**Radio-controlled stunt formula car**

**Who it is for**
- Children from about eight who play indoors. Ordinary toy racers need room to turn, and these buyers want stunts in a living room.

**What it must do**
- Look like a formula car at about 1:14, with driver and wings.
- Drive ahead and back, slide straight sideways, and spin on the spot.
- Reach 1 m/s within one second, ahead or sideways.
- Blow a visible, cool water mist from a lit exhaust, from 10 ml of water.
- Play for 30 minutes on a charge.

**Limits**
- At most 460 mm long, 185 mm wide and 115 mm high, to fit the gift box.
- At most 750 g with water.
- At least 7 mm of ground clearance, for rug edges.

**Rough handling**
- A child's hand: 50 N down on top of the body behind the driver, 20 N down on the rear wing.
- A knock: 90 N rearward on the tip of the front wing.
- A fall: the battery strikes its cover with 55 N, and the cover stays shut.

**Must work with**
- Our 2.4 GHz handset. The car stops when the signal ends.
- Our charger for single 3.7 V lithium cells. The battery is charged outside the car.

**Standards**
- EN 71-1 and EN IEC 62115. The battery cover opens only with a tool, and its fastener cannot get lost.

**Making it**
- 100,000 a year, by a maker of moulded plastic toys.
- Assembly is by hand with screwdrivers and small presses, with no adjustment of single cars.
- Moulds should open and shut simply. A sliding core is allowed only where nothing else works.

---

**Going sideways**

Sliding sideways settles the wheels. Ordinary wheels driven left against right can spin the car but never slide it. Swivelling wheels could, but they need steering motors on top of the driving ones. Rollers set square to the wheel would need the wheels turned to odd angles, and the car would stop looking like a racer. I take mecanum wheels: free rollers at 45 degrees, two wheels of each hand, a motor for each wheel. Nothing steers, and no cable crosses a moving joint.

The wheel is 66 mm across and 37 mm wide. Seven barrel rollers, 15 mm thick in the middle and 32 mm long, sit on a 25.5 mm radius. They leave gaps of about 8 degrees in the round, which drop the axle by 33 × (1 − cos 4°) = 0.1 mm. Six such rollers would leave about 17 degrees and a 0.4 mm bump.

Each roller is a TPE tread moulded over an acetal core, so grip and bearing each get their own material. The core turns on a 2 mm steel pin. The hub is two ABS halves: the inner one pinches seven pins, and the outer one catches their free ends in flared pockets. Five screws close it.

There is no suspension; the dampers are moulded ornament. On an uneven floor one wheel can go light and the slide will wander. That stays open: if rugs show it, one axle unit must rock on the chassis, which the model lacks.

**Torque in the 90 mm between the wheels**

With a 127 mm track, the wheels' inner faces stand 90 mm apart. Two 130-size motors fit end to end across the car. Lengthwise motors would need a right-angle gear each. With the pinions inward, the left and right trains share two gear pins and one middle wall.

The motor runs at 13,000 rpm free, so about 30:1 is wanted. Two stages would need 45-tooth wheels, 11.6 mm in radius at module 0.5, and the case reaches only 10 mm below the axle. Three stages, 8:28, 10:30 and 10:30, give 31.5:1 with no wheel over 7.9 mm in radius.

Free speed is 413 rpm, or 1.43 m/s. At the motor's rated 0.7 mN m, with 75% efficiency assumed, each wheel gets 17 mN m. Four give 4 × 0.017 / 0.033 = 2 N at the floor. Moving 0.66 kg at 1 m/s² takes 0.7 N, and the spinning rotors add to that. The driver limits each motor to 1.33 A, worth 59 mN m at the wheel. That is more than a 1.6 N wheel load can hold at a grip of 1 (at most 53 mN m), so on a flat floor the wheel slips before the motor stalls.

A 50 N hand at x = 168 puts 50 × 168/245 / 2 = 17 N on each rear wheel, 19 N with the car's weight. The wheel's middle overhangs the middle of the outer bearing by 22 mm, and the contact wanders up to 10 mm further out as a roller passes. The 3 mm half-shaft then sees 19 × 32 / 2.65 = 230 MPa, still easy for hardened and tempered bolt steel, which yields at 640 MPa in class 8.8. The bearings are greased plain bores in the ABS case.

All shafts lie in the case's split plane, so the trains drop in from above and the cover traps them. Acetal gears run against nylon ones throughout.

**One cell, and water kept away from it**

At rated torque each motor draws about 0.48 A. Four motors, the mist stage at 0.5 A and the small loads make 2.5 A. A 1,200 mAh 18500 cell lasts 29 minutes at that, and it allows only 2.4 A on average. Play has pauses, but I can't count on them. I keep this cell rather than a larger, heavier one, and the controller gives the mist in puffs, one second on and one off: 2.5 − 0.25 = 2.25 A, or 32 minutes, at the price of a thinner plume.

The cell lies low in a bay in the floor. Its door is a ribbed tray with two hooks that lap the floor by 4 mm. An M3 screw closes the other end into a brass insert, and a clip on its neck keeps it in the door.

A heated fogger would be hot and drain the cell. I use a perforated piezo disc, fed by a sprung cotton wick from a tank in the tail. The disc floats in a silicone grommet. The tank's lid is welded on, and the board sits far forward, ahead of the battery bay.

The board carries the radio controller, two dual motor drivers, and the mist and lamp stages. All four motors at their limit plus the mist draw 5.9 A, so the supply goes through a 6.5 A connector, while the loads use 3 A ones. Motor leads leave the cases through notches in the seam. Two extension leads run in clips under the rear axle unit to sockets below the tank, so the mist unit unplugs.

**Mouldings and screws**

At 100,000 a year the shells, hubs and gears are all injection moulded. The body is yellow ABS coloured through; chassis, wings and cases are black ABS. Walls are mostly 1.2 to 1.5 mm with about 1 degree of draft. Only the tank needs a slide, for its outlet. Screws through the body's sides would put slides in three more moulds, so four upright ones hold it from below, clear of the axle units. Their bosses are ribbed to the flanks and stand 2 mm deep in sockets on the chassis, to hold the flanks in when a hand presses on the top. Where a gate falls on a gear's running face it lies in a 0.6 mm well, so its stub cannot take up the end float.

The chassis is the base. The door's insert and the extension leads go in first, then the two finished axle units, the board, the mist unit, the body with driver and halo, the wings and the wheels. The cell and its door come last. Pilots and pegs locate the main pieces, so nothing needs adjusting. For service, a wheel comes off with one screw and the body with five.

**Against the brief**

- Look: driver, halo and wings are there, and 410 mm × 14 = 5.7 m is about a real car's length. The likeness is for buyers to judge.
- Size: met, about 410 × 164 × 100 mm against 460 × 185 × 115 mm.
- Mass: I budgeted 570 g, but the pieces add up to an estimated 654 g dry. That is inside 750 g with water, and to be weighed. The wheels, at about 60 g each, are the first place to save.
- Ahead, back, sideways and spin: the wheel layout gives all four on a flat floor, but a straight slide isn't shown. No sensor evens out the four motors, so the drift from their spread has to be worked out, and the board may need a gyro. To be tested on rugs too.
- 1 m/s within a second: by calculation yes with 3.7 V at the motors, which leaves 1.16 m/s at rated torque. Below 3.3 V there it drops under 1 m/s, so the losses in cell, fuses and drivers have to be worked out; the gearing may have to be faster. To be tested sideways and near the end of a charge.
- 30 minutes: not yet shown; the sum gives 32 minutes at rated torque without a pause and with the mist in puffs. Steady mist would miss it by a minute, and a cell 7% short of its rating would eat up the gain; to be timed at that load, and in ordinary play. What the cell gives at 2.25 A must be worked out; if too little, the car needs a larger cell and bay.
- Mist: the tank holds about 13 ml, so 10 ml is met. Nothing heats it, and two lamps shine below the outlet. How the plume looks is to be tested.
- Clearance: met, 8.3 mm under the front wing's spars against 7 mm.
- 50 N on the body: shafts hold; the 1.5 mm shell over the airbox and the sockets that hold its flanks are to be tested.
- 20 N on the rear wing: to be tested. The load acts 37 mm behind the middle of the base. If each half of a 1.6 mm base took its 370 N mm in twist alone, the shear would be 3 × 370 / (16 × 1.6²) = 27 MPa, close to what ABS bears. The base is therefore 2.4 mm thick, which brings the sum down to 12 MPa. The end plates share some of it.
- 90 N on the front wing: beside the tongue the plane sees 90 × 65 / 279 = 21 MPa, before the spars help. The knock also turns the tongue on its two screw places, 24 mm apart, with 90 × 73 / 24 = 274 N on each. Bending in the tongue's 2.5 mm tail has to be worked out first. Buckling and that mounting are to be tested.
- 55 N on the battery door: an estimated 0.6 mm of sag against the 4 mm lap; to be tested in falls.
- Handset and loss of signal: the controller stops the motors when the signal ends; to be tested with the handset.
- Charger: the battery is a single 3.7 V cell that unplugs and comes out; the fit of its plug is to be tested with the charger.
- Standards: the tool-only door and captive screw are there; the rest is for the test house.
- Labour: nothing needs adjusting, and most pieces go straight in. Missed on tools: the tank's lid needs an ultrasonic welder, and the halo, camera pod, lamps and lens glue. Motors, disc and lamps are bought with everything soldered on, or a soldering iron would be needed too. The board's switch, sockets and drivers still need one, unless it is bought finished; that isn't settled. Will the buyer allow the welder and the glue? If not, a seal and screws for the lid and clips for the glued pieces have to be worked out; the model doesn't have them. The 28 rollers and 20 hub screws are the slowest handwork.
- Simple moulds: met. Only the tank has a slide, because its outlet faces the tail. The body's four bosses may leave sink marks in the yellow shell above them; the first mouldings must show that.

**What comes next**

All four steps hold up the release, and so do the other open sums, tests and questions above.

1. Load the rear wing with 20 N.
2. Press the shell with 50 N.
3. Program the puffs and time a full charge.
4. Get the buyer's answer on welding and glue.

design.py (build123d, millimetres) builds the pieces and their assembly, and ends with product, the parts list, where each made piece names the folder of its shop programs. Its other words: bodies: what moves as one, the first standing still; joins: how the copies of a body hold; joints: a tree, each at 0 in the pose drawn; flexible: thin and springy; couples: gears, screws, belts and cables; rolls: how it runs on the floor; springs: their two ends; cables: drawn only; order: each copy with the way it comes from, and how far; show: about six seconds of the product at work; along: threaded on before the wire is fixed; yearly: how many are made in a year; spec: the ratings, loads, sizes and flows of such a product; turn: leaves its place by turning; drives: what moves each axis. Part 1 of 3:

FILE: design.py
import functools
import math

from build123d import *

# x runs toward the tail from the front axle; the car's left side is -y.

WHEELBASE = 245
TRACK = 127
WHEEL_R = 33
AXLE_Z = 32  # in the frame in which chassis, body and wings are drawn
RIDE = Location((0, 0, WHEEL_R - AXLE_Z))  # that frame, standing on its wheels
WALL = 1.5
DRAFT = 1  # degrees
RIB = 1.2
RIB_DRAFT = 0.6  # degrees
SIDES = (-1, 1)

# Tapping screws in moulded bosses
SCREW, SCREW_L, PILOT, CLEAR, BOSS, HEAD_ROOM = 2.3, 8, 1.9, 2.5, 5, 4.9
SMALL_SCREW, SMALL_PILOT, SMALL_CLEAR, SMALL_SEAT = 1.7, 1.4, 1.9, 3.8
PEG, PEG_HOLE = 2.35, 2.5  # pegs and dowels
PLAY, LEAD_IN = 0.15, 0.4  # across a pilot in its socket; the chamfer that guides it
LONG_SCREW_L = 10

# A gate on a face that seats or runs lies in a well, or faces one, which is deeper than its stub is high
GATE_SINK, GATE_ROOM = 0.6, 0.7
CLUSTER_GATE, OUTPUT_GATE, HUB_GATE = 0.7, 1.2, 2
CLUSTER_GATE_AT, OUTPUT_GATE_AT, HUB_GATE_AT = (1.5, 0), (4, 0), (0, 15)

# Body. Each row: x, half width at the foot, outer shoulder (y, z, rounding), hollow (y, z), inner shoulder (y, z), crown z
BODY_FOOT = 18
BODY_ROWS = [
    (-89.5, 4, 2.8, 27.4, 3, 1.9, 27.8, 0.9, 28, 28.1),
    (-86, 9, 7, 31, 3.5, 4.6, 31.7, 2.3, 32.1, 32.3),
    (-80, 11.8, 9.8, 33.2, 3.5, 6.4, 34.1, 3.2, 34.6, 34.8),
    (-60, 14.2, 11, 39, 3, 7.4, 40, 3.7, 40.6, 40.8),
    (-35, 17, 12.6, 46.7, 2.2, 8.4, 47.8, 4.2, 48.4, 48.6),
    (-10, 20.5, 15.7, 53.3, 2.2, 10.5, 54.4, 5, 55.1, 55.3),
    (15, 25, 19.7, 56.5, 2.5, 13, 58.6, 6.5, 59.8, 60.1),
    (40, 30, 25, 58, 3, 16.5, 61, 8, 63, 63.5),
    (60, 32.5, 28, 58.5, 3.5, 20, 61.7, 10, 65, 66),
    (65, 34, 29.5, 58, 4, 21.5, 61.6, 11, 65.6, 66.6),
    (68, 39.5, 34.5, 57, 5, 23, 61.2, 12, 66, 67),
    (71, 46, 41.5, 55.5, 6, 24.5, 60.8, 13, 66.2, 67.2),
    (77, 49, 45.5, 55.5, 7, 26, 60.4, 14.5, 66.6, 67.6),
    (95, 51, 47.5, 56.5, 9, 26, 60, 16, 67.6, 68.6),
    (115, 51, 47.5, 56, 10, 25.5, 59.5, 19, 68.6, 69.3),
    (142, 49.5, 46, 53, 11, 27.5, 57.5, 22.5, 70.8, 71.5),
    (165, 46, 42, 49, 11, 27, 55.5, 21.5, 68.3, 69.3),
    (185, 41.5, 37, 46.5, 10, 24.5, 55, 17.5, 65, 66.5),
    (199, 37, 32.5, 47, 8, 22, 55.5, 14.5, 62.7, 64.5),
    (215, 29, 24, 54, 5, 17, 58.5, 11, 62, 63.3),
    (230, 20, 15.5, 59.5, 3, 11, 61.3, 6, 62.3, 62.7),
    (245, 14, 10, 60.3, 3, 7, 61.2, 3.5, 61.7, 61.9),
]
BODY_STATIONS = [-89.5, -89, -88.2, -87, -85.5, -83.5, -81, -77, -72, -65, -56, -46, -35, -23, -10, 3, 16, 28, 39, 48, 54.5, 59, 62.5, 65, 66.7, 68.2, 69.7, 71.4, 73.5, 76.5, 81, 87, 95, 106, 118, 130, 142, 154, 166, 177, 187, 197, 206, 215, 224, 234, 245]
BODY_END = 243
# Its lower edge, which sits on the chassis and arches over both axles: x, z
RIM = [(-95, 27), (-80, 27.5), (-59, 31.5), (-43, 35.5), (-27, 35.5), (-26, 42.5), (-22, 44.5), (-14, 46.5), (-12, 47.5), (3, 48.5), (22, 48), (25, 43), (46, 42.5), (62, 40), (68.5, 38), (70.5, 31.5), (92, 31), (101, 22), (198, 22), (199.5, 52), (216, 55.5), (228, 58), (242.5, 58.3)]
# Airbox and engine cover. Each row: x, half width at the foot, shoulder (y, z), ridge z
COVER_FOOT = 54
COVER_ROWS = [(142, 10, 4.5, 84, 85), (143, 13, 6.3, 87, 88.5), (146, 15.5, 7.7, 88.8, 90.5), (155, 17, 8, 88.8, 91), (168, 17.5, 8, 87.5, 91), (185, 17, 7.5, 84.5, 89), (200, 15.5, 7, 81, 85.6), (220, 12.5, 6.5, 72.5, 77), (232, 10.2, 5.6, 65, 68.3), (240, 8.5, 5, 58.5, 60)]
COVER_STATIONS = [142, 142.4, 143, 144, 145.6, 148, 152, 158, 166, 176, 187, 198, 209, 220, 228, 235, 240]
# Fin on the nose and headrest. Each row: z, front x, back x, half width
NOSE_FIN = [(48, -33, 0, 8), (52, -27.5, -3, 5.6), (56, -23.5, -5, 4.4), (61, -19.5, -6.5, 3.6), (64, -17, -7.5, 3), (65.6, -14.5, -9.3, 1.6)]
HEADREST = [(63, 135, 150, 10.5), (71, 135.6, 149, 9.6), (75.5, 136.5, 148, 8), (78.7, 138.3, 146.5, 5), (79.7, 140.3, 145, 2.2)]
NOSE_VENT = (-1, 7, 4.5, 55.2)  # shallow scoop behind the fin: front x, back x, half width, floor z
COCKPIT = [(97, 8, 5), (110, 14.5, 12), (137, 14.5, 4)]  # half outline
COCKPIT_Z = 66
NOSE_SCREW = (-79, 33.9)  # x, seat z
FLANK_SCREWS = [(112, 44.2), (186, 33.5)]  # x, y
FLANK_BOSS, FLANK_SEAT, FLANK_SOCKET = 4.2, 24, 2  # across at its tip; where that stands on the chassis, and how deep in its socket
SEAT_WALL = 1.8

# Helmet, camera pod and halo
HELMET_X, HELMET_Z, HELMET_R, HELMET_BORE = 123.5, 73, 10.6, 13
HELMET_PEG = 4.8  # behind its screw
VISOR = (-3, 3.5, 0.4, -4)  # from and to the helmet's middle in z, how proud, back edge x
POD_X, POD_SEAT, POD_TOP, POD_THICK = 154, 89.8, 99, 3.2
POD_L, POD_W, POD_STEM = 12, 21, (10, 4.2)
# Each row of the halo's hoop: outer lower edge (x, y, z), inner upper edge (x, y, z), height of its band
HALO_ROWS = [(57, 0, 76.5, 71.5, 0, 85, 1), (61.5, 9, 77, 73.5, 6.5, 84.4, 1), (73, 18, 75.8, 80, 12.8, 82, 0.9), (88, 23.5, 73.8, 90.5, 18.1, 79.3, 0.7), (105, 25.8, 71.8, 105, 20.7, 77, 0.4), (123, 26.6, 69.6, 123, 21.3, 74.3, 0.2), (142, 26.2, 67, 142, 21.5, 70.6, 0.2)]
HALO_THICK = 2.4
HALO_PILLAR = [(44, 62), (54, 70.5), (58, 76.3), (69, 83), (68.4, 62)]
HALO_POST = [(84, 57), (83.5, 82), (91, 82), (90.5, 57)]
HALO_SKIRT = [(111.4, 60.6), (108.7, 78), (141.7, 74), (141.3, 66), (132, 64.2), (125.5, 61)]
HALO_POST_Y, HALO_SKIRT_Y = 20, 23.8
HALO_PEGS = [(62, 0, 61.5), (124, 23.35, 58.5), (124, -23.35, 58.5)]  # x, y, tip z
MIRROR = [(75, 32, 1.5), (75, 46.5, 1.5), (80, 46.5, 1.5), (80, 32, 1.5)]
MIRROR_Z = (69.2, 73)
MIRROR_ARM = [(19.8, 65), (38, 64.5), (40.5, 70), (32, 70), (31, 68), (24.6, 68.7), (22.6, 73.3), (19.5, 76)]  # y, z

# Chassis
FLOOR_Z, FLOOR_TOP = 14, 15.5
NOSE = [(-92, 11.8, 10.5), (-25.3, 16)]  # half outline at NOSE_Z
NOSE_Z, NOSE_DRAFT, NOSE_LIP = 36, 13, 0.7
NOSE_WINGLET = [(-44, 14), (-41, 20.5, 1), (-31, 21.5, 1), (-29.5, 15)]
FLOOR = [(-30, 10.3), (-8, 10.5), (30, 14), (46, 30), (56, 39), (64, 54, 2), (82, 62, 6), (150, 61, 100), (199, 57.5, 5), (207, 50, 3), (211, 39), (231.5, 38.7, 3), (238, 22), (291, 22, 3)]
TUB_STATIONS = [46.6, 60, 65, 68, 71, 77, 95, 115, 142, 165, 185, 198]
TUB_WALL, TUB_INSET = 1.9, 0.4  # at its foot; its middle lies so far inside the body's edge, and its top shows as a ledge
BODY_GUIDES, GUIDE_H = (52, 78, 120, 178), 2.5  # ribs that stand up inside the body where it widens, runs straight and narrows
AXLE_WALLS = [[(-26, 9.3), (-8, 9.4), (30, 12.6), (47.2, 29.3)], [(197.5, 36), (201, 37.5), (229.8, 37.3), (236.5, 20.6), (289.6, 20.6), (289.6, 0)]]  # under the gear cases
TAIL_X = 271  # from here the walls rise to the tank
SKIRT_RAIL = [(64.8, 52.6), (82.4, 60.6), (150, 59.6), (198.4, 56.2), (205.6, 49.2)]
SKIRT_RIBS = [(118 + 5.6 * k, 56, 60.2) for k in range(7)] + [(134 + 5.2 * k, 49, 54) for k in range(8)]  # x, from y, to y
SKIRT_RAMP = [(176, 54.5), (198, 41), (207, 42), (197, 56)]
RAMP_RIBS = [[(186, 55.6), (189.5, 49)], [(191.5, 55.6), (196, 46)], [(196.5, 55), (202, 44)]]
BARGE_BOARD = [(73.5, 15), (75, 19), (81, 23), (81.5, 40, 2.5), (91, 40, 1.5), (93, 36.5), (103.3, 35.3, 2), (105.5, 15)]
BARGE_Y, BARGE_RIBS = 56.2, [(87, 33), (94, 32), (102, 31)]  # x and top of each rib
VANE, VANE_TOP = [(52, 27.6), (52, 31), (58, 35.5), (63, 42), (66.5, 48.5)], 36.5
SMALL_VANES = [([(57, 37.8), (64, 40)], 24), ([(65.5, 51), (73, 49.5)], 23.5), ([(73, 53), (78, 51.5)], 19.5)]  # path, top
# Battery bay and its door
BAY, BAY_W, BAY_ROOF, BAY_WALL = (113, 188), 32, 35, 1.2
CELL_D, CELL_L, CELL_X, CELL_Y, CELL_Z = 18.5, 52, 128, 6, 24.8
CRADLES = (135, 173)
DOOR_RIB_H, DOOR_DIVIDER = 6, -3.9  # a rim and a rib beside the cell make the door a tray
DOOR_TABS, DOOR_TAB_W, DOOR_HOOK, HOOK_THICK = 9.5, 8, 4, 2.4  # the hooks lap the floor by DOOR_HOOK
HOOK_EDGE = BAY[1] + BAY_WALL + 0.6  # where the floor begins under them
DOOR_SCREW, DOOR_SEAT, DOOR_PAD, DOOR_BOSS = (118, 0), 15, 16.8, 9.4  # its head's seat and its clip's, in z
# Captive screw M3x12 with an ISO 7045 head: it slides back 5.1 on its neck, to the clip, and leaves the insert after 4.6
CAPTIVE_D, CAPTIVE_L, CAPTIVE_THREAD, CAPTIVE_NECK, CAPTIVE_HEAD = 3, 12, 4.5, 2.3, (5.6, 2.4)
CLIP_D, CLIP_THICK, INSERT_D, INSERT_L, INSERT_TOP = 6, 0.6, 4, 4, 26.4
LEAD_WINDOW, TIE_POST, TIE_POST_D, TIE_BUNDLE = (164, 171.5, -14.2, -7), (173.6, -10.6), 4, 5.8  # the battery lead's way through the roof
TIE_STRAP, TIE_HEAD = (2.5, 1), (5, 4.7, 3.6)
LANE_Y, LANE_CLIPS = 4.5, (222, 250)  # the tail's leads lie in clips under the rear gear case
TANK_SCREWS, TANK_POST_Z, TANK_SOCKET = [(283, 13), (283, -13)], 37.5, 1.5

# Front wing. Each row: y, then leading edge, knee and trailing edge of its top, as x, z
FRONT_WING_ROWS = [(0, -100, 14, -86, 14.4, -69, 14.6), (12, -99, 14.4, -85, 14.6, -69, 15.2), (24, -95.5, 15.4, -82, 15.4, -69, 18), (32, -94, 14.6, -81, 15, -63, 19), (42, -91.5, 14.1, -79.5, 15.4, -58, 22),
                   (52, -88, 15, -77, 16.8, -54, 24.8), (62, -86.3, 16.5, -75, 19.2, -52, 27), (73, -85, 18.2, -73, 21.2, -51.5, 28)]
WING_THICK = 1.8
# Spars under the front wing: the half path of each in plan, and their lower edge in y and z
SPARS = [[(-88, 0), (-88, 10), (-85, 24), (-81.6, 31)], [(-84, 0), (-84, 10), (-78.3, 32), (-73, 70)], [(-74.8, 0), (-74.8, 28), (-69.3, 70)], [(-71, 0), (-71, 27), (-66, 52)]]
SPAR_FOOT, SPAR_THICK = [(16, 7.3), (46, 11.2), (70.5, 17.5)], 1.9
FRONT_SLOTS = [[(-88.5, 34, 1.2), (-83.5, 34, 1.2), (-81, 48, 1.2), (-86, 48.5, 1.2)], [(-84.3, 55, 1), (-79, 55, 1), (-77, 69.5, 1), (-82.3, 69.5, 1)], [(-66, 57.5, 1), (-61.5, 57, 1), (-59.5, 69.5, 1), (-64, 69.5, 1)]]
FRONT_FLAP = [(-81, 30), (-76, 56), (-74.5, 73), (-69, 73), (-68.5, 54), (-58.5, 54, 1), (-56, 73), (-54, 73), (-58, 52), (-66, 30)]  # raised panel
FRONT_FLAP_H = 0.8
INNER_FLAP, INNER_FLAP_H = [(-83, 29.8), (-83, 22, 2), (-79, 16.5, 2), (-74, 16.5, 2), (-70.5, 23, 3), (-69, 29.8)], 1.3  # between the nose and the fence
FENCE, FENCE_Y = [(-91, 13.6), (-66, 24.5, 2.5), (-63, 23, 1.5), (-63.5, 18), (-81, 14)], 30
FRONT_PLATE, FRONT_PLATE_Y = [(-86, 9.5), (-85.6, 18.5), (-54, 37, 4), (-50, 33, 4), (-47, 9.5)], 73
FRONT_FOOT = [(-86, 72.5), (-45, 72.5), (-45, 77, 1.5), (-86, 75.3, 1)]
CANARD = [(-13, 14), (-11, 17.5, 3), (0, 20.5, 25), (11, 17.5, 3), (13, 14)]  # y, z: blade ahead of the nose
CANARD_X = -92
TONGUE = [(-86, -7.5, 5), (-64.7, -8, 1), (-64.7, 8, 1), (-86, 7.5, 5)]
TONGUE_Z = (11.3, 15.8)
TONGUE_TAIL, TAIL_THICK = [(-65.5, -7), (-49, -7, 3), (-49, 7, 3), (-65.5, 7)], 2.5  # keyed in a pocket under the chassis
WING_SPIGOT = (5.6, 2)  # round the front screw: across, high
WING_SEATS = (TONGUE_Z[1] - WALL, TONGUE_Z[1] - TAIL_THICK)  # under each screw's head
FRONT_WING_SCREWS = [(NOSE_SCREW[0], 0), (-55, 0)]

# Rear wing: outlines in x and z
REAR_PLATE = [(257.3, 62.5), (262, 90, 5), (299.5, 91.3, 4), (311, 85.5, 2), (303, 67, 5), (275, 67.8), (273.5, 62.5)]
REAR_PLATE_Y = (42.6, 44.2)  # its outer face, at the foot and at the top
REAR_FIN = [(256.8, 58), (261.5, 83.8, 5), (303.5, 88.3, 3), (309, 81.5, 1), (301, 76.5), (275, 71.8), (273.6, 58)]
REAR_FIN_Y = 10.5
REAR_BLADE = [(277.5, 75.8), (289, 77.2, 14), (297, 82.8, 20), (303, 88.3)]
REAR_CENTRE = [(277.5, 75.8), (290, 76.8, 14), (303, 81.3)]
REAR_BASE = [(0, 58), (30, 58, 12), (42.3, 62.6)]  # y, z: its underside
REAR_BASE_X, REAR_BASE_THICK = (257.4, 273.3), 2.4
REAR_WING_SCREW, REAR_WING_SEAT = (267, 24.5), 57.7  # the heads are sunk in wells
REAR_FOOT, REAR_PILOT, TANK_LUG_H = 7.2, (4.2, 1), 8  # under each well a foot with a pilot stands on a lug of the tank

# Wheels. Each is built about z, its outer face up; a roller's axis leans 45 degrees from the axle.
ROLLERS, ROLLER_CIRCLE, ROLLER_L, ROLLER_LEAN = 7, 25.5, 32, 45
ROLLER_R, ROLLER_END_R = WHEEL_R - ROLLER_CIRCLE, 5.3  # the barrel that makes the wheel round
ROLLER_BORE, CORE_LAND, ROLLER_PIN_D, ROLLER_PIN_L = 2.2, 10, 2, 39.2  # the bore runs on a parallel land, and widens to its ends
CORE_D, CORE_L, CORE_END, CORE_KEY = 4.3, 32.9, 3.4, (6, 2)  # the hard core that the tread is moulded on: its ends take the thrust, a hexagon keys it
ROLLER_HOLLOW = (3.8, 11)  # cored out of each end, round the core: radius and depth
GROOVES, GROOVE_W, GROOVE_DEPTH, GROOVE_BAND = 8, 1.8, 1.1, 3.4
HUB_FACE, HUB_TIP = 18.5, 17.4  # from the wheel's middle: at the well's edge, at the lobes' tips
HUB_WELL, HUB_DRUM = 18.6, 17.4  # radii
HUB_RING = [(0, 0), (HUB_DRUM, 0), (18.8, 10), (19.3, 14), (20.2, 16.9), (0, 16.9)]
HUB_ROOM = [(0, WALL), (16.4, WALL, 0.8), (17.6, 10), (17.8, 15.5), (HUB_WELL, HUB_FACE), (HUB_WELL, 21), (0, 21)]
HUB_PLATE = 2
LOBE = [(22.9, -0.8), (23.6, 5), (26.2, 9.9), (27, 12.8), (20, 16)]  # its outline in plan: outward, along the rim
EAR_R, EAR_DROP, EAR_FACE, EAR_ROOT = 4.3, 1.7, 16.6, 13  # round top, below the pin, inner face along the roller, root
FACET, FACET_LEAN = 21.1, 6  # the lobe's outer face along the roller, and its lean in degrees
NOTCH = [(11.6, 13.6), (14.6, 22), (19, 32), (36, 32), (36, 2), (16, 9)]  # where the facet is cut, in plan
POCKET_PLAY, POCKET_GRIP, POCKET_FLARE = 0.1, 0.04, 0.8  # a side: the inner hub grips the pins, and flared pockets in the outer hub catch them
HUB_SCREWS, HUB_SCREW_R, HUB_BOSS_H, HUB_SPIGOT, SPIGOT_H = 5, 11, 7.5, 11.6, 1.3
HEX_AF, HEX_PLAY, SOCKET_DEPTH = 7, 0.15, 10  # the wheel's drive
CAP_R, CAP_RIM, CAP_TOP, CAP_WEB, CAP_HUB, CAP_HUB_TOP = 17.2, 14.2, 16, 11.6, 7.6, 14.5
HANDS = {"front left": 1, "front right": -1, "rear left": -1, "rear right": 1}  # 1 takes the right-hand hubs; the top rollers form an X
WHEEL_PHASES = {"front left": 1, "front right": 4, "rear left": -10, "rear right": 9}

# Drive. An axle unit is built about the middle of its axle, +x toward its motors, split at z = 0.
MODULE, PRESSURE_ANGLE, BACKLASH, SHIFT = 0.5, 20, 0.1, 0.25
TEETH = [(8, 28), (10, 30), (10, 30)]  # pinion and wheel of each stage from the motor: 31.5 to 1
CLOSING = 0.08  # the tooth forces open the bores' play by 0.13 to 0.19, so the seats lie closer: the contact ratios stay at 1.25 or more
CENTRES = [MODULE * (small + large) / 2 - CLOSING for small, large in TEETH]
RATIO = math.prod(large / small for small, large in TEETH)
SECOND_X, FIRST_X, MOTOR_X = CENTRES[2], CENTRES[2] + CENTRES[1], sum(CENTRES)
MOTOR_Y = 9.8  # the can's front
PINION_Y, PINION_BORE, PINION_COLLAR = (0.8, 4.8, 7.6), 1.94, 5.4  # teeth, collar, end; pressed on the motor's knurl until an anvil stops it flush
FIRST_Y = (1.1, 1.4, 3.9, 7.95)  # thrust hub, wheel, pinion, end
SECOND_Y = (1.1, 4.8, 7.4, 11.95)
OUTPUT_Y, OUTPUT_HUB = (8.1, 11.3, 15.6), 6  # wheel, hub, end
GEAR_PIN_D, GEAR_BORE, GEAR_HUB = 2, 2.15, 4
SHORT_PIN_L, LONG_PIN_L, PIN_SEAT = 19.2, 28, GEAR_PIN_D  # the halves of the case pinch the pins
SHAFT_D, SHAFT_BORE, SHAFT_SEAT, SHAFT_Y = 3, 2.92, 3.15, (9.1, 54)  # its ends stop on the floors of the output gear and the driver
DRIVER_D, DRIVER_Y = 9, 44.2
DRIVER_L = TRACK / 2 - WALL - DRIVER_Y
DRIVER_SHOULDER = DRIVER_L - SOCKET_DEPTH - 0.3
PIN_CHAMFER, SHAFT_CHAMFER = 0.2, 0.3
CASE = [(-25, 14, 3), (-16.5, 40, 3), (45, 40, 3.5)]  # half outline at the split
CASE_WALL, CASE_FLOOR, CASE_ROOF = 1.2, -10, 9.1
CASE_FLANGE, FLANGE_H = [(16, 41.1, 0.8), (CASE[-1][0], 41.1, 3.5)], 2.4  # beside the motors, on both sides of the split
SEAT_LEAD = 0.3
BEARING_D, BEARING_Y = 8, (39.2, 44)
CASE_SCREWS = [(-16, 0), (10.5, 29), (10.5, -29), (38, 0)]
CASE_PILOT = (5.3, 2)  # the chassis' pilots enter the wells of the screws on the middle line: across at the floor, how far
CASE_EARS, CASE_EAR_THICK = [(-29.5, 0), (49.5, 0)], 2.4
CASE_DOWELS = [(-11, 31), (-11, -31)]
LEAD_NOTCH = (13, 5, 1.9)  # y, width, depth
# Inner walls that carry shafts and motors: x0, x1, y0, y1
CASE_RIBS = [(5.5, 24.5, -0.8, 0.8), (15.6, 39.5, 8.2, MOTOR_Y - 0.12), (15.6, 16.9, 8.2, 15.4), (4.1, 16.9, 12.2, 15.4), (4.1, 5.4, 12.2, 17.9), (-9, 5.4, 15.9, 17.9), (MOTOR_X - 6.2, MOTOR_X + 6.2, 35.05, 36.2)]
# Lower webs in the case lead the chassis' weight from the ears to the walls that carry the shafts
CASE_WEBS, WEB_DROP = [(-25, 6, -0.55, 0.55), (38, 45, -0.55, 0.55), (-9.8, -8.7, -17.5, 17.5)], 2.5
# Ornaments on the covers: roof in y and z; dampers from (x, y, z) to (x, y, z)
FRONT_ROOF = [(0, 11.5), (13.5, 11.5, 2), (16, 10.6, 2), (42, 6.2)]
REAR_ROOF = [(0, 22), (17, 22, 4), (42, 13.5)]
REAR_DECK = [(-12.5, 20, 2), (-11.5, 39, 2), (19, 39, 2), (44, 24, 3)]
REAR_BOX, REAR_BOX_Z = (16, 44, 39), (14, 16.5)  # x0, x1, y; shoulder and top
FRONT_DAMPERS = [((-9.5, 13, 12), (-7, 37, 8.5)), ((8.5, 13, 13), (7, 37, 9))]
REAR_DAMPERS = [((7.5, 9, 22.8), (8, 37, 17)), ((-8, 9, 22.8), (-7, 37, 16))]
DAMPER_R, DAMPER_COILS = 3, 6
REAR_BLOCKS = [(14, 31, 19.5, 24, 22.6), (17.4, 18.8, 31, 37.6, 19), (-4.4, -1.2, 7, 18, 24.3), (-0.1, 3.2, 7, 18, 24.3)]  # x0, x1, y0, y1, top

# Motor: 130 can, to the FA-130 outline
MOTOR_D, MOTOR_FLATS, MOTOR_L, MOTOR_CAP, MOTOR_TABS = 20.1, 15.1, 25, 5, 3
MOTOR_SHAFT, MOTOR_SHAFT_L, MOTOR_BOSS, MOTOR_BOSS_H, MOTOR_TAB_X = 2, 9, 6.1, 1.6, 6.6
MOTOR_REAR_BOSS, MOTOR_REAR_H, MOTOR_OVERALL = 10, 2, 38
MOTOR_RPM, MOTOR_RATED, MOTOR_STALL, TRAIN_EFFICIENCY = 13000, 0.0007, 0.0037, 0.75  # torques in N m
MOTOR_VOLTS, IDLE_AMPS, STALL_AMPS, SENSE_OHMS = 3.7, 0.15, 1.9, 0.15
LIMIT_AMPS = 0.2 / SENSE_OHMS  # the driver chops at 0.2 V on its sense resistor
MOTOR_PEAK = MOTOR_STALL * (LIMIT_AMPS - IDLE_AMPS) / (STALL_AMPS - IDLE_AMPS)

# Mist unit but for its filler plug, side and the top of its outlet
TANK = [(258, 20.5, 3), (272.5, 20.5, 1), (272.5, 26, 2), (292, 26)]  # half outline at its rim
TANK_Z, TANK_RIM, LID_TOP = 44.5, 56.5, 58
MIST_X, MIST_Z = TANK[-1][0], 49.3  # the outlet's axis leaves the tank's back
FILLER_X, FILLER_BORE, FILLER_TOP, FILLER_HEAD = 264.5, 8, 60.4, (16, 2.2)
FILLER_SQUEEZE, VENT = 0.2, 0.5  # air comes in by the vent; water does not wet it
TETHER, STUD_HOLE = (22, 4, 1), 2.6  # the plug's strap, behind the fin: long, wide, thick; its stud is buttoned through the lid
WELD_RIDGE = (0.8, 0.4)  # energy director under the lid: wide, high
DISC_D, DISC_THICK, DISC_AT = 16, 0.7, 2.7  # along the outlet
SEAL_D, SEAL_BORE, SEAL_LIP, SEAL_SQUEEZE = 18, 13.6, 1.2, 0.25  # a lip on each face of the disc's rim, as fitted, and what each is squeezed by
SEAL_AT, SEAL_END = DISC_AT - SEAL_LIP, DISC_AT + DISC_THICK + SEAL_LIP
SEAT_D, SEAT_L, NOZZLE_SCREW_Y = 21, 6.8, 12.6
WICK_D, WICK_L = 6, 17
SPRING_D, SPRING_WIRE, SPRING_COILS, SPRING_L, SPRING_FREE = 5, 0.3, 5, 7, 10
NOZZLE_D, NOZZLE_L = 14, 8.7
LAMP_Y, LAMP_DROP, LENS = 5.5, 14.5, (19, 8, 5)

# Electrics
BOARD_AT, BOARD_L, BOARD_W, BOARD_R, BOARD_THICK = (88, 0, 23.7), 40, 60, 2, 1.6
BOARD_HOLES = [(x, y) for x in (-16, 16) for y in (-26, 26)]
SWITCH_AT, SWITCH_PINS, SWITCH_HOLE, SWITCH_TRAVEL = (-9, 0), (-4.7, 0, 4.7), 1.6, 4
SWITCH_SIZE, SWITCH_LEVER = (12.7, 6.9, 8), (4, 3, 4)
BRIDGE_Y, BRIDGE_SIZE, BRIDGE_LEADS = 20, (5, 4.4, 1.1), (4.8, 6.4, 0.2)  # a motor driver for each side, HTSSOP-16
# Two-pin sockets, JST XH, 2.5 pitch: middle of the pins on the board
SOCKETS = {"front left": (-15.5, -18.5), "front right": (-15.5, 18.5), "rear left": (15.5, -18.5), "rear right": (15.5, 18.5), "battery": (15.5, -9.3), "mist": (15.5, 0), "lights": (15.5, 9.3)}
SOCKET_PITCH, SOCKET_SIZE, PLUG_SIZE, PLUG_FLOOR = 2.5, (5.8, 7.4, 7), (4.1, 5.7, 7.7), 2
PLUG_GRIP, HEADER_PIN, PIN_TAIL, PIN_TOP, CONTACT = 0.04, 0.64, 3.4, 6, 1.5
# Power header, Molex Nano-Fit 105309: its body lies off the pins, toward the latch; a peg keys it on the board
POWER_SIZE, POWER_OFFSET, POWER_PLUG_SIZE, POWER_LATCH, POWER_PEG = (6.3, 5.9, 7), 1.4, (2.5, 4.9), (2, 4, 3), (1.3, 1.34)
# The cell's flying connector, EL-2P, lies on edge beside it: where its socket's back is, and the sizes of both halves
PAIR_AT, PAIR_PITCH, PAIR_L = (132, -10.6, 19.5), 4.5, 33
PAIR_SOCKET, PAIR_PLUG, PAIR_LATCH = (11, 6.6, 23), (9.2, 4.8, 22), (4, 2.4, 15)
# Two extension leads end under the tank in XH wire sockets, which stand in a holder
TAIL_SOCKET_AT, TAIL_SOCKET_NECK = (284, 3.1, 25), 4
LEAD_D = 1


# ---------------------------------------------------------------- shapes that many pieces use

def slope(degrees):
    return math.tan(math.radians(degrees))


def both(half):
    """A closed outline from its half at +y."""
    return [*half, *((p[0], -p[1], *p[2:]) for p in reversed(half) if p[1])]


def oblong(x0, x1, y0, y1, radius=0):
    return [(x0, y0, radius), (x1, y0, radius), (x1, y1, radius), (x0, y1, radius)]


def outline(points, z=0, inset=0):
    """A closed wire at height z through corners (x, y) or (x, y, radius), moved inward by inset."""
    at = [Vector(p[0], p[1], z) for p in points]
    turn = math.copysign(1, sum(a.X * b.Y - a.Y * b.X for a, b in zip(at, at[1:] + at[:1])))
    ends = []
    for k, p in enumerate(at):
        a, b = (p - at[k - 1]).normalized(), (at[(k + 1) % len(at)] - p).normalized()
        p += Vector(-a.Y - b.Y, a.X + b.X) * (turn * inset / (1 + a.dot(b)))
        if len(points[k]) < 3 or not points[k][2]:
            ends.append((p, p, a))
            continue
        radius = max(points[k][2] - inset * turn * math.copysign(1, a.cross(b).Z), 0.2)
        reach = radius * slope(a.get_angle(b) / 2)
        ends.append((p - a * reach, p + b * reach, a))
    edges = []
    for (start, end, way), after in zip(ends, ends[1:] + ends[:1]):
        if start != end:
            edges.append(Edge.make_tangent_arc(start, way, end))
        edges.append(Edge.make_line(end, after[0]))
    return Wire(edges)


def prism(points, z0, z1, draft=DRAFT, inset=0):
    """An outline raised from z0 to z1; it narrows toward z1 by the draft."""
    return Solid.make_loft([outline(points, z0, inset), outline(points, z1, inset + abs(z1 - z0) * slope(draft))], True)


def side_cut(points, y0=-100, y1=100):
    """An outline in x and z, carried across from y0 to y1."""
    return Solid.extrude(Plane.XZ.offset(-y0) * Face(outline(points)), (0, y1 - y0, 0))


def end_cut(points, x0=-150, x1=350):
    """An outline in y and z, carried along from x0 to x1."""
    return Solid.extrude(Plane.YZ.offset(x0) * Face(outline(points)), (x1 - x0, 0, 0))


def rod(d, start, end, draft=0):
    """A round boss or hole, d across at its start; it narrows toward its end by the draft."""
    way = Vector(end) - Vector(start)
    plane = Plane(start, z_dir=way)
    if draft:
        return Solid.make_cone(d / 2, d / 2 - way.length * slope(draft), way.length, plane)
    return Solid.make_cylinder(d / 2, way.length, plane)


def post(d, at, z0, z1, draft=RIB_DRAFT):
    return rod(d, (*at, z0), (*at, z1), draft)


def turned(points):
    """An outline in radius and z, revolved about z."""
    return Solid.revolve(Plane.XZ * Face(outline(points)), 360, Axis.Z)


def bore(d, z0, z1, lead=0.2):
    """A bore with a lead-in at z0."""
    return turned([(0, z0), (d / 2 + lead, z0), (d / 2, z0 + math.copysign(lead, z1 - z0)), (d / 2, z1), (0, z1)])


def spigot(d, at, z0, z1, lead=LEAD_IN):
    """A pilot, d across at z0, with a chamfered tip at z1."""
    tip = d / 2 - abs(z1 - z0) * slope(RIB_DRAFT)
    return Pos(*at) * turned([(0, z0), (d / 2, z0), (tip, z1 - math.copysign(lead, z1 - z0)), (tip - lead, z1), (0, z1)])


def gate_well(gate, at, z):
    """The well round a gate that wide, sunk into the face at z."""
    return post(gate + 2 * GATE_ROOM, at, z, z + GATE_SINK, 20)


def strip(path, thick):
    """The outline of a wall of that thickness along a path in plan."""
    at, sides = [Vector(p[:2]) for p in path], ([], [])
    for k, p in enumerate(at):
        a = (p - at[k - 1] if k else at[1] - p).normalized()
        b = (at[k + 1] - p).normalized() if k + 1 < len(at) else a
        out = Vector(-a.Y - b.Y, a.X + b.X) * (thick / 2 / (1 + a.dot(b)))
        for side, way in zip(sides, SIDES):
            side.append((*tuple(p + out * way)[:2], *path[k][2:]))
    return sides[0] + sides[1][::-1]


def paired(*shapes):
    """The shapes at +y, and their mirror images."""
    return [*shapes, *(s.mirror(Plane.XZ) for s in shapes)]


def around(count, *shapes):
    return [s.rotate(Axis.Z, 360 * k / count) for k in range(count) for s in shapes]


def between(rows, x):
    """The row at x, on curves that pass through the given rows and never overshoot them."""
    k = max(i for i in range(len(rows) - 1) if rows[i][0] <= x or not i)
    rate = lambda i: [(v - u) / (rows[i + 1][0] - rows[i][0]) for u, v in zip(rows[i], rows[i + 1])]
    lean = lambda i: [2 * p * q / (p + q) if p * q > 0 else 0 for p, q in zip(rate(max(i - 1, 0)), rate(min(i, len(rows) - 2)))]
    h = rows[k + 1][0] - rows[k][0]
    t = (x - rows[k][0]) / h
    return [(1 + 2 * t) * (1 - t) ** 2 * a + t * (1 - t) ** 2 * h * p + t * t * (3 - 2 * t) * b + t * t * (t - 1) * h * q for a, b, p, q in zip(rows[k], rows[k + 1], lean(k), lean(k + 1))]


def within(rows, x, wall, shares):
    """The row of the room behind a wall at x: each size gives up its share of the wall, and more where the skin is steep."""
    near = [(between(rows, min(max(x + wall * t, rows[0][0]), rows[-1][0])), wall * math.sqrt(1 - t * t)) for t in (-0.9, -0.6, -0.3, 0, 0.3, 0.6, 0.9)]
    return [x, *(min(row[k] - share * depth for row, depth in near) for k, share in enumerate(shares, 1))]


def arch(x, corners):
    """A cross-section at x, from foot to foot. corners: (y, z, rounding) from the foot at +y up to the crown."""
    at = [Vector(x, y, z) for y, z, _ in corners]
    at.append(Vector(x, -at[-2].Y, at[-2].Z))
    poles = [at[0]]
    for before, p, after, (_, _, rounding) in zip(at, at[1:], at[2:], corners[1:]):
        a, b = (p + (q - p).normalized() * min(rounding, 0.4 * (q - p).length) for q in (before, after))
        poles += [(poles[-1] + a) / 2] * (before is at[0]) + [a, p, b]
    poles = poles[:-1] + [Vector(x, -p.Y, p.Z) for p in poles[-3::-1]]
    return Edge.make_bspline(poles, [0] * 3 + list(range(len(poles) - 2)) + [len(poles) - 3] * 3, 3)


def skin(arches):
    """A smooth solid lofted through arches, closed by a flat floor and flat ends."""
    steps = [0]
    for a, b in zip(arches, arches[1:]):
        steps.append(steps[-1] + (b @ 0 - a @ 0).length ** 0.7)
    top = Face.make_gordon_surface(arches, [Edge.make_spline([a @ end for a in arches], parameters=steps) for end in (0, 1)])
    edges = top.edges().sort_by(Axis.X)
    ends, feet = (edges[0], edges[-1]), edges[1:3]
    chords = [Edge.make_line(e @ 0, e @ 1) for e in ends]
    return Solid(Shell([top, Face(Wire([*feet, *chords])), *(Face(Wire([e, c])) for e, c in zip(ends, chords))]))


def plate(profile, y, thick, z0, draft=RIB_DRAFT):
    """An upright plate with that outline in x and z, so thick at z0 and thinner above."""
    top = max(p[1] for p in profile) + 1
    foot = min(p[1] for p in profile) - 1
    half = lambda z: thick / 2 - (z - z0) * slope(draft)
    return (side_cut(profile, y - 5, y + 5) & end_cut([(y - half(foot), foot), (y + half(foot), foot), (y + half(top), top), (y - half(top), top)])).solid()


# ---------------------------------------------------------------- body

def stations(every, wall):
    return [every[0] + wall, *(x for x in every if x > every[0] + wall + 0.4)]


@functools.cache
def fuselage(wall=0):
    rows = [within(BODY_ROWS, x, wall, (1, 1, 1, 0.6, 0.75, 1.05, 0.55, 1, 1)) for x in stations(BODY_STATIONS, wall)]
    return skin([arch(x, [(foot, BODY_FOOT - wall, 0), (y1, z1, r), (y2, z2, 4), (y3, z3, 4), (0, top, 6)]) for x, foot, y1, z1, r, y2, z2, y3, z3, top in rows])


@functools.cache
def engine_cover(wall=0):
    rows = [within(COVER_ROWS, x, wall, (1, 1, 0.8, 1.1)) for x in stations(COVER_STATIONS, wall)]
    return skin([arch(x, [(foot, COVER_FOOT - wall, 0), (y, z, 6 - wall / 2), (0, top, 4)]) for x, foot, y, z, top in rows])


def hump(rows, wall=0):
    """A smooth hump through level ovals, or the room inside it."""
    rows = [r for r in rows if r[3] > wall + 0.7]
    levels = [rows[0][0] - wall, *(r[0] for r in rows[1:-1]), rows[-1][0] - wall / 5]
    return Solid.make_loft([outline(oblong(x0 + wall, x1 - wall, wall - w, w - wall, 0.85 * (w - wall) if 2 * w < x1 - x0 else 0.42 * (x1 - x0 - 2 * wall)), z) for z, (_, x0, x1, w) in zip(levels, rows)])


def below_rim(drop=0):
    return side_cut([*((x, z - drop) for x, z in RIM), (BODY_END + 0.5, 70), (260, 70), (260, 0), (RIM[0][0], 0)])


def flank_bosses():
    """The body's bosses for its upright screws, at +y, each with a rib to the flank; they reach up past the shell."""
    rib_z = FLANK_SEAT + FLANK_SOCKET + 0.7
    return [shape for x, y in FLANK_SCREWS for shape in (post(FLANK_BOSS, (x, y), FLANK_SEAT, 75, -RIB_DRAFT), prism(oblong(x - 0.4, x + 0.4, y, y + 9), rib_z, 75, -RIB_DRAFT))]


@functools.cache
def make_body():
    vent_x0, vent_x1, vent_w, vent_z = NOSE_VENT
    vent = oblong(vent_x0, vent_x1, -vent_w, vent_w, 1.5)
    with BuildPart() as room:
        add([fuselage(WALL), engine_cover(WALL), hump(NOSE_FIN, WALL)])
        add(prism(both(COCKPIT), 75, COCKPIT_Z - WALL, 3, -WALL - 0.5), mode=Mode.SUBTRACT)
        add(prism(vent, 61, vent_z - WALL, 10, -WALL - 1), mode=Mode.SUBTRACT)
        add(post(8, (POD_X, 0), 92, POD_SEAT - 3, 2), mode=Mode.SUBTRACT)
        add(post(BOSS, (NOSE_SCREW[0], 0), 36, NOSE_SCREW[1] - SEAT_WALL, 2), mode=Mode.SUBTRACT)
        add(paired(*flank_bosses()), mode=Mode.SUBTRACT)
    with BuildPart() as body:
        add(fuselage())
        add(prism(both(COCKPIT), 80, COCKPIT_Z, 3, -0.7), mode=Mode.SUBTRACT)
        add([engine_cover(), hump(NOSE_FIN), hump(HEADREST)])
        add(prism(vent, 61, vent_z, 10, -1), mode=Mode.SUBTRACT)
        add(room.part, mode=Mode.SUBTRACT)
        add(hump(HEADREST, WALL), mode=Mode.SUBTRACT)
        add(below_rim(), mode=Mode.SUBTRACT)
        # seats and holes for the nose screw, helmet, camera pod and halo
        add([post(SMALL_SEAT, (NOSE_SCREW[0], 0), NOSE_SCREW[1], 40, 0), post(SMALL_CLEAR, (NOSE_SCREW[0], 0), 25, 40, 0)], mode=Mode.SUBTRACT)
        add([post(CLEAR, (HELMET_X, 0), 60, 70, 0), post(PEG_HOLE, (HELMET_X + HELMET_PEG, 0), 60, 70, 0)], mode=Mode.SUBTRACT)
        add(prism(pod_foot(), POD_SEAT, 95, -DRAFT, -0.1), mode=Mode.SUBTRACT)
        add([post(PEG_HOLE, (POD_X, 0), 80, 95, 0), *(post(PEG_HOLE, (x, y), 50, 75, 0) for x, y, _ in HALO_PEGS)], mode=Mode.SUBTRACT)
        add(paired(*(post(SMALL_PILOT, at, FLANK_SEAT, FLANK_SEAT + 5.3) for at in FLANK_SCREWS)), mode=Mode.SUBTRACT)
    return body.part


def make_helmet():
    low, high, proud, back = VISOR
    seat = COCKPIT_Z - HELMET_Z
    with BuildPart() as visor:
        Sphere(HELMET_R + proud)
        add(side_cut([(-15, low), (back, low + 1, 1.5), (back + 0.5, 0), (back, high - 0.5, 1.5), (-15, high + 1)]), mode=Mode.INTERSECT)
    with BuildPart() as helmet:
        Sphere(HELMET_R)
        add(visor.part)
        split(bisect_by=Plane.XY.offset(seat))
        add(turned([(BOSS / 2 - 0.1, seat), (HELMET_BORE / 2, seat), (HELMET_BORE / 2 - 0.25, 5.6, 2), (BOSS / 2 + 0.8, 8.2), (BOSS / 2 + 0.1, 8.2)]), mode=Mode.SUBTRACT)
        add(post(PILOT, (0, 0), seat, seat + 12), mode=Mode.SUBTRACT)
        add([prism(oblong(2, HELMET_BORE / 2 + 0.5, -0.6, 0.6), seat, 9, -RIB_DRAFT) & Solid.make_sphere(HELMET_R - 0.5), post(PEG, (HELMET_PEG, 0), seat - WALL, 7.5, 0)])  # rib and peg against turning
    return helmet.part


def pod_foot():
    return oblong(POD_X - POD_STEM[0] / 2, POD_X + POD_STEM[0] / 2, -POD_STEM[1] / 2, POD_STEM[1] / 2, 1.5)


def make_camera_pod():
    under = POD_TOP - POD_THICK
    with BuildPart() as pod:
        add(prism(oblong(POD_X - POD_L / 2, POD_X + POD_L / 2, -POD_W / 2, POD_W / 2, 1.5), under, POD_TOP, 4))
        fillet(pod.faces().sort_by(Axis.Z)[-1].edges(), 0.9)
        with Locations(*((POD_X, side * POD_W / 6, POD_TOP) for side in SIDES)):
            Box(POD_L + 2, 1, 0.7, mode=Mode.SUBTRACT)
        add(prism(pod_foot(), POD_SEAT, under, -DRAFT))
        add(post(PEG, (POD_X, 0), POD_SEAT, POD_SEAT - 4, 0))
        chamfer(pod.faces().sort_by(Axis.Z)[0].edges(), 0.3)
    return pod.part


def hoop_section(thick, x0, y0, z0, x1, y1, z1, band):
    """The halo's hoop in section: a sloping blade, crowned on top, with a raised band along its inner edge."""
    outer, inner, down = Vector(x0, y0, z0), Vector(x1, y1, z1), Vector(0, 0, -thick)
    across = Vector(x1 - x0, y1 - y0).normalized() * 0.25
    on = lambda t, up: outer + (inner - outer) * t + Vector(0, 0, up)
    crown = [Edge.make_spline([outer, on(0.2, 0.7), on(0.52, 0.8)]), Edge.make_line(on(0.52, 0.8), on(0.57, 0.8 + band)), Edge.make_spline([on(0.57, 0.8 + band), on(0.85, 0.5 + band), on(1, band / 2)])]
    return Wire([*crown, *Wire.make_polygon([on(1, band / 2), inner + down + across, outer + down - across, outer], close=False).edges()])


def make_halo():
    rows = [(k, *row) for k, row in enumerate([(a, -b, c, d, -e, *rest) for a, b, c, d, e, *rest in HALO_ROWS[:0:-1]] + HALO_ROWS)]
    hoop = lambda thick: Solid.make_loft([hoop_section(thick, *between(rows, k / 3)[1:]) for k in range(3 * len(rows) - 2)])
    mirror_x, under_hoop = MIRROR[2][0], hoop(22).moved(Pos(Z=-1))
    with BuildPart() as head:
        add(prism(MIRROR, *MIRROR_Z, 4))
        fillet(head.faces().sort_by(Axis.Z)[-1].edges(), 0.9)
        add(end_cut(MIRROR_ARM) & prism(strip([(mirror_x + 4, 19), (mirror_x - 2.3, 34), (mirror_x - 2.3, 45)], 3.5), 77, 60))
    with BuildPart() as halo:
        add(hoop(HALO_THICK))
        add(plate(HALO_PILLAR, 0, 3.8, 80, -DRAFT))
        add(paired(plate(HALO_POST, HALO_POST_Y, 2.6, 75, -DRAFT) & under_hoop, plate(HALO_SKIRT, HALO_SKIRT_Y, 3.7, 70, -DRAFT) & under_hoop, head.part))
        add(fuselage(), mode=Mode.SUBTRACT)
        add([post(PEG, (x, y), z + 10, z) for x, y, z in HALO_PEGS])
    return halo.part


# ---------------------------------------------------------------- chassis

def rim_height(x):
    return next(z0 + (z1 - z0) * (x - x0) / (x1 - x0) for (x0, z0), (x1, z1) in zip(RIM, RIM[1:]) if x <= x1)


def body_half_width(x, rise=0):
    """The body's outside at its lower edge, or so far above it."""
    _, foot, y1, z1, *_ = between(BODY_ROWS, x)
    return foot + (y1 - foot) * (rim_height(x) + rise - BODY_FOOT) / (z1 - BODY_FOOT)


def wall(path, top, thick=1.7):
    return prism(strip(path, thick), FLOOR_TOP - 0.5, top, RIB_DRAFT)


def on_board(x, y):
    return BOARD_AT[0] + x, BOARD_AT[1] + y


def on_cases(places):
    return [tuple((unit * Pos(*at)).position)[:2] for unit in UNITS.values() for at in places]


def bay(inset=0):
    return oblong(BAY[0] + inset, BAY[1] - inset, inset - BAY_W / 2, BAY_W / 2 - inset, 2 - inset)


def cross_rib(x, y0, y1, z0, z1):
    return prism(oblong(x - RIB / 2 - 0.1, x + RIB / 2 + 0.1, y0, y1), z0, z1, RIB_DRAFT)


def cradle(x, z0, z1, y1):
    """A rib across the bay, hollowed for the cell."""
    return cross_rib(x, DOOR_DIVIDER - 0.3, y1, z0, z1) - rod(CELL_D + 0.3, (x - 2, CELL_Y, CELL_Z), (x + 2, CELL_Y, CELL_Z))


def chassis_nose():
    under = lambda step, up: side_cut([(-100, 0), (-100, TONGUE_Z[1] + up), (step + up, TONGUE_Z[1] + up), (step + up + 0.2, FLOOR_Z + up), (0, FLOOR_Z + up), (0, 0)])
    open_end = [NOSE[0], (NOSE[1][0] + 8, NOSE[1][1] + 0.5)]
    with BuildPart() as nose:
        add(prism(both(open_end), NOSE_Z, FLOOR_Z, NOSE_DRAFT))
        add(prism(both(open_end), NOSE_Z, FLOOR_Z, NOSE_DRAFT, -NOSE_LIP) - below_rim(WALL))
        add(paired(prism(NOSE_WINGLET, NOSE_Z, NOSE_Z - 2.2, 5)))
        add(below_rim(), mode=Mode.INTERSECT)
        add([under(TONGUE[1][0] + 0.2, 0), prism(both(open_end), NOSE_Z + 1, FLOOR_Z, NOSE_DRAFT, WALL - 0.15) - under(TONGUE_TAIL[1][0], FLOOR_TOP - FLOOR_Z)], mode=Mode.SUBTRACT)
        add(prism(TONGUE_TAIL, TONGUE_Z[1], FLOOR_Z - 1, -DRAFT, -PLAY / 2), mode=Mode.SUBTRACT)
        add(side_cut([(NOSE[1][0] + 0.3, 10), (NOSE[1][0] - 0.2, 35), (-27.5, 35), (-27.5, 50), (0, 50), (0, 10)]), mode=Mode.SUBTRACT)
    return nose.part


def body_guides():
    """Ribs at +y that rise past the tub's edge, just inside the body, each with a lead-in."""
    def rib(inside, lean, rim, place):
        profile = [(inside - 3, FLOOR_TOP - 0.5), (inside + 1.3, FLOOR_TOP - 0.5), (inside + 1.2, rim - 0.4), (inside, rim - 0.4), (inside - lean, rim + GUIDE_H - 1), (inside - lean - 0.7, rim + GUIDE_H), (inside - 2.6, rim + GUIDE_H)]
        return place * (end_cut(profile, -2, 2) & prism(oblong(-0.8, 0.8, inside - 5, inside + 5), FLOOR_TOP - 1, rim + GUIDE_H + 1, RIB_DRAFT)).solid()

    ribs = []
    for x in BODY_GUIDES:
        edge, turn = body_half_width(x), math.degrees(math.atan(between(BODY_ROWS, x + 0.5)[1] - between(BODY_ROWS, x - 0.5)[1]))
        ribs.append(rib(-WALL - PLAY, edge - body_half_width(x, GUIDE_H - 1), rim_height(x), Location((x, edge, 0), (0, 0, turn))))
    return ribs


def board_guides():
    """At two opposite corners of the board, ribs from its posts turn up beside its edges."""
    seat, top, ribs = BOARD_AT[2], BOARD_AT[2] + BOARD_THICK + 1, []
    x, y = BOARD_HOLES[-1]
    for reach, turn in ((BOARD_W / 2 - y + PLAY, 0), (BOARD_L / 2 - x + PLAY, -90)):
        profile = [(1.8, FLOOR_TOP - 0.5), (reach + 1.5, FLOOR_TOP - 0.5), (reach + 1.3, top), (reach + 0.6, top), (reach + 0.03, top - 1), (reach, seat - 0.3), (1.8, seat - 0.3)]
        ribs.append(Location((x, y, 0), (0, 0, turn)) * (end_cut(profile, -2, 2) & cross_rib(0, 0, 10, FLOOR_TOP - 1, top + 1)).solid())
    return [Pos(*BOARD_AT[:2]) * rib for rib in around(2, *ribs)]


def tail_holder():
    """Two seats for the tail sockets, each with a slot for its leads."""
    x, y, top = TAIL_SOCKET_AT
    wide, long = PLUG_SIZE[0] / 2 - PLUG_GRIP / 2, PLUG_SIZE[1] / 2 - PLUG_GRIP / 2
    seat, neck = oblong(x - long, x + long, y - wide, y + wide), top - TAIL_SOCKET_NECK
    with BuildPart() as holder:
        add(prism(oblong(x - long - RIB, AXLE_WALLS[1][-1][0], -y - wide - RIB, y + wide + RIB), top, FLOOR_TOP - 0.5, -RIB_DRAFT))
        add(paired(prism(seat, top, neck, 0), prism(seat, top, top - LEAD_IN, 45, -LEAD_IN), prism(seat, neck, FLOOR_TOP - 1, RIB_DRAFT, 0.2)), mode=Mode.SUBTRACT)
        add(paired(prism(oblong(x - 6, x - 1, y - 0.8, y + 0.8), top, FLOOR_TOP - 1, RIB_DRAFT)), mode=Mode.SUBTRACT)
    return holder.solids()


def bay_fittings():
    """What hangs from the bay's roof: the door screw's boss, cradles and end stops for the cell, and a rib over its connector."""
    roof, side, (x, y, z) = BAY_ROOF + 0.5, BAY_W / 2 + 0.3, PAIR_AT
    boss = both([(BAY[0] - 0.3, DOOR_BOSS / 2 + 0.2), (DOOR_SCREW[0] + DOOR_BOSS / 2 + 0.2, DOOR_BOSS / 2 + 0.2, 4.5)])
    stops = [cross_rib(at, CELL_Y - 4, side, roof, CELL_Z + 2) for at in (CELL_X - 0.9, CELL_X + CELL_L + 0.9)]
    over = prism(oblong(x + 3, LEAD_WINDOW[0] - 2, y + 2, y + 3.4), roof, z + PAIR_SOCKET[0] / 2 + 0.2, RIB_DRAFT)
    return [prism(boss, roof, DOOR_PAD, RIB_DRAFT), *(cradle(at, roof, CELL_Z + 3, side) for at in CRADLES), *stops, over]

def skirt_details():
    """Rail, ribs, ramp, barge board and vanes on the floor at +y."""
    ramp = prism(SKIRT_RAMP, FLOOR_TOP - 0.5, FLOOR_TOP + 1.6, 20)
    ribs = [wall([(x, y0), (x - 0.5, y1)], FLOOR_TOP + 1.5, 1.1) for x, y0, y1 in SKIRT_RIBS] + [wall(path, FLOOR_TOP + 2.8, RIB) for path in RAMP_RIBS]
    barge_ribs = [wall([(x, BARGE_Y), (x, BARGE_Y + 2.1)], top, 1.5) for x, top in BARGE_RIBS]
    return [wall(SKIRT_RAIL, FLOOR_TOP + 1.8), wall([(106, 54.8), (176, 54.3)], FLOOR_TOP + 1.8, 2), ramp, *ribs, plate(BARGE_BOARD, BARGE_Y, 2.1, FLOOR_TOP), *barge_ribs,
            wall(VANE, VANE_TOP, 1.9), *(wall(*vane) for vane in SMALL_VANES)]


@functools.cache
def make_chassis():
    seat, roof, floor = AXLE_Z + CASE_FLOOR, BAY_ROOF + BAY_WALL, FLOOR_TOP - 0.5
    switch, spigot_top = on_board(*SWITCH_AT), TONGUE_Z[1] + WING_SPIGOT[1]
    tub = [(x, body_half_width(x) - TUB_INSET) for x in TUB_STATIONS]
    tub_end = side_cut(oblong(TUB_STATIONS[-1] - 1, TUB_STATIONS[-1] + 1, rim_height(TUB_STATIONS[-1]), 45))  # its top stays level where the body's edge turns up
    ears, pilots, board_posts = on_cases(CASE_EARS), on_cases([at for at in CASE_SCREWS if not at[1]]), [on_board(*at) for at in BOARD_HOLES]
    with BuildPart() as chassis:
        add([prism(both(FLOOR), FLOOR_Z, FLOOR_TOP, 3), chassis_nose()])
        add(paired((wall(tub, 44, TUB_WALL) & below_rim()) - tub_end, wall(AXLE_WALLS[0], seat)))
        rear = AXLE_WALLS[1][:-1]
        add(wall(rear + [(x, -y) for x, y in rear[::-1]], seat))
        add(paired(wall([(TAIL_X, rear[-1][1]), (rear[-1][0] + 0.5, rear[-1][1])], TANK_Z, 1.9)))
        add(paired(*skirt_details()))
        # bosses for the body, front wing, gear cases, board and tank
        add(paired(*(post(FLANK_BOSS + 3, at, floor, FLANK_SEAT + FLANK_SOCKET, DRAFT) for at in FLANK_SCREWS)))
        add([post(BOSS, at, TONGUE_Z[1] + 0.5, top) for at, top in zip(FRONT_WING_SCREWS, (NOSE_SCREW[1] - SEAT_WALL, WING_SEATS[1] + LONG_SCREW_L))])
        add([*(post(BOSS, at, floor, seat) for at in ears), *(post(BOSS, at, floor, BOARD_AT[2]) for at in board_posts)])
        add([post(HEAD_ROOM + 3.4, at, floor, TANK_POST_Z + TANK_SOCKET, DRAFT) for at in TANK_SCREWS])
        # pilots, guides and sockets that locate them
        add([*(spigot(CASE_PILOT[0], at, floor, seat + CASE_PILOT[1]) for at in pilots), *board_guides(), *paired(*body_guides())])
        add(post(WING_SPIGOT[0] + 2.8, FRONT_WING_SCREWS[0], TONGUE_Z[1] + 0.5, spigot_top + WALL, DRAFT))
        add([post(CASE_PILOT[0] - 2.6, at, seat + CASE_PILOT[1], FLOOR_TOP) for at in pilots], mode=Mode.SUBTRACT)
        add([Pos(*FRONT_WING_SCREWS[0]) * bore(WING_SPIGOT[0] + PLAY, TONGUE_Z[1], spigot_top, LEAD_IN), *(Pos(*at) * bore(BOSS, TANK_POST_Z + TANK_SOCKET, TANK_POST_Z, LEAD_IN) for at in TANK_SCREWS)], mode=Mode.SUBTRACT)
        # holder and clips for the tail's leads
        add([*tail_holder(), *paired(*(prism(oblong(x - 2, x + 2, LANE_Y + side * 1.15 - 0.6, LANE_Y + side * 1.15 + 0.6), floor, FLOOR_TOP + 4, RIB_DRAFT) for x in LANE_CLIPS for side in SIDES))])
        # battery bay, open below, with slots for the door's hooks and a way for the lead
        add([prism(bay(-BAY_WALL), floor, roof), spigot(TIE_POST_D, TIE_POST, roof - 0.5, roof + 6)])
        add(prism(bay(), FLOOR_Z, BAY_ROOF), mode=Mode.SUBTRACT)
        add(bay_fittings())
        add(paired(prism(oblong(BAY[1] - 1, HOOK_EDGE, DOOR_TABS - DOOR_TAB_W / 2 - 0.4, DOOR_TABS + DOOR_TAB_W / 2 + 0.4), FLOOR_Z, FLOOR_TOP + HOOK_THICK + 0.7)), mode=Mode.SUBTRACT)
        add([prism(oblong(*LEAD_WINDOW, 1), BAY_ROOF, roof, 0), post(TIE_POST_D - 2, TIE_POST, roof + 6, roof)], mode=Mode.SUBTRACT)
        # the insert goes in from above, onto a ledge; the clip lies between the boss and the door
        ledge = INSERT_TOP - INSERT_L
        add([post(CLIP_D + 0.6, DOOR_SCREW, INSERT_TOP, roof, -RIB_DRAFT), post(INSERT_D, DOOR_SCREW, ledge, INSERT_TOP, 0), post(CAPTIVE_D + 0.4, DOOR_SCREW, DOOR_PAD, ledge, 0), post(CLIP_D + 0.6, DOOR_SCREW, DOOR_PAD + CLIP_THICK + 0.3, DOOR_PAD, -20)], mode=Mode.SUBTRACT)
        add(prism(oblong(switch[0] - 4.6, switch[0] + 4.6, -2, 2, 0.5), FLOOR_Z, FLOOR_TOP, 0), mode=Mode.SUBTRACT)
        # pilot holes and screw wells
        add([post(PILOT, at, TONGUE_Z[1], z + LONG_SCREW_L + 0.8) for at, z in zip(FRONT_WING_SCREWS, WING_SEATS)] + [post(SMALL_PILOT, FRONT_WING_SCREWS[0], NOSE_SCREW[1] - SEAT_WALL, 26.3)], mode=Mode.SUBTRACT)
        add([post(PILOT, at, BOARD_AT[2], FLOOR_Z + 0.9) for at in ears + board_posts], mode=Mode.SUBTRACT)
        add([hole for at in TANK_SCREWS for hole in (post(HEAD_ROOM + 0.1, at, TANK_POST_Z - WALL, FLOOR_Z, -DRAFT), post(CLEAR, at, 30, 40, 0))], mode=Mode.SUBTRACT)
        add(paired(*(Pos(*at) * bore(FLANK_BOSS + 2 * PLAY, FLANK_SEAT + FLANK_SOCKET, FLANK_SEAT, LEAD_IN) for at in FLANK_SCREWS)), mode=Mode.SUBTRACT)
        add(paired(*(hole for at in FLANK_SCREWS for hole in (post(SMALL_SEAT, at, FLANK_SEAT - WALL, FLOOR_Z, -DRAFT), post(SMALL_CLEAR, at, FLANK_SEAT - WALL - 1, FLANK_SEAT + 1, 0)))), mode=Mode.SUBTRACT)
    return chassis.part
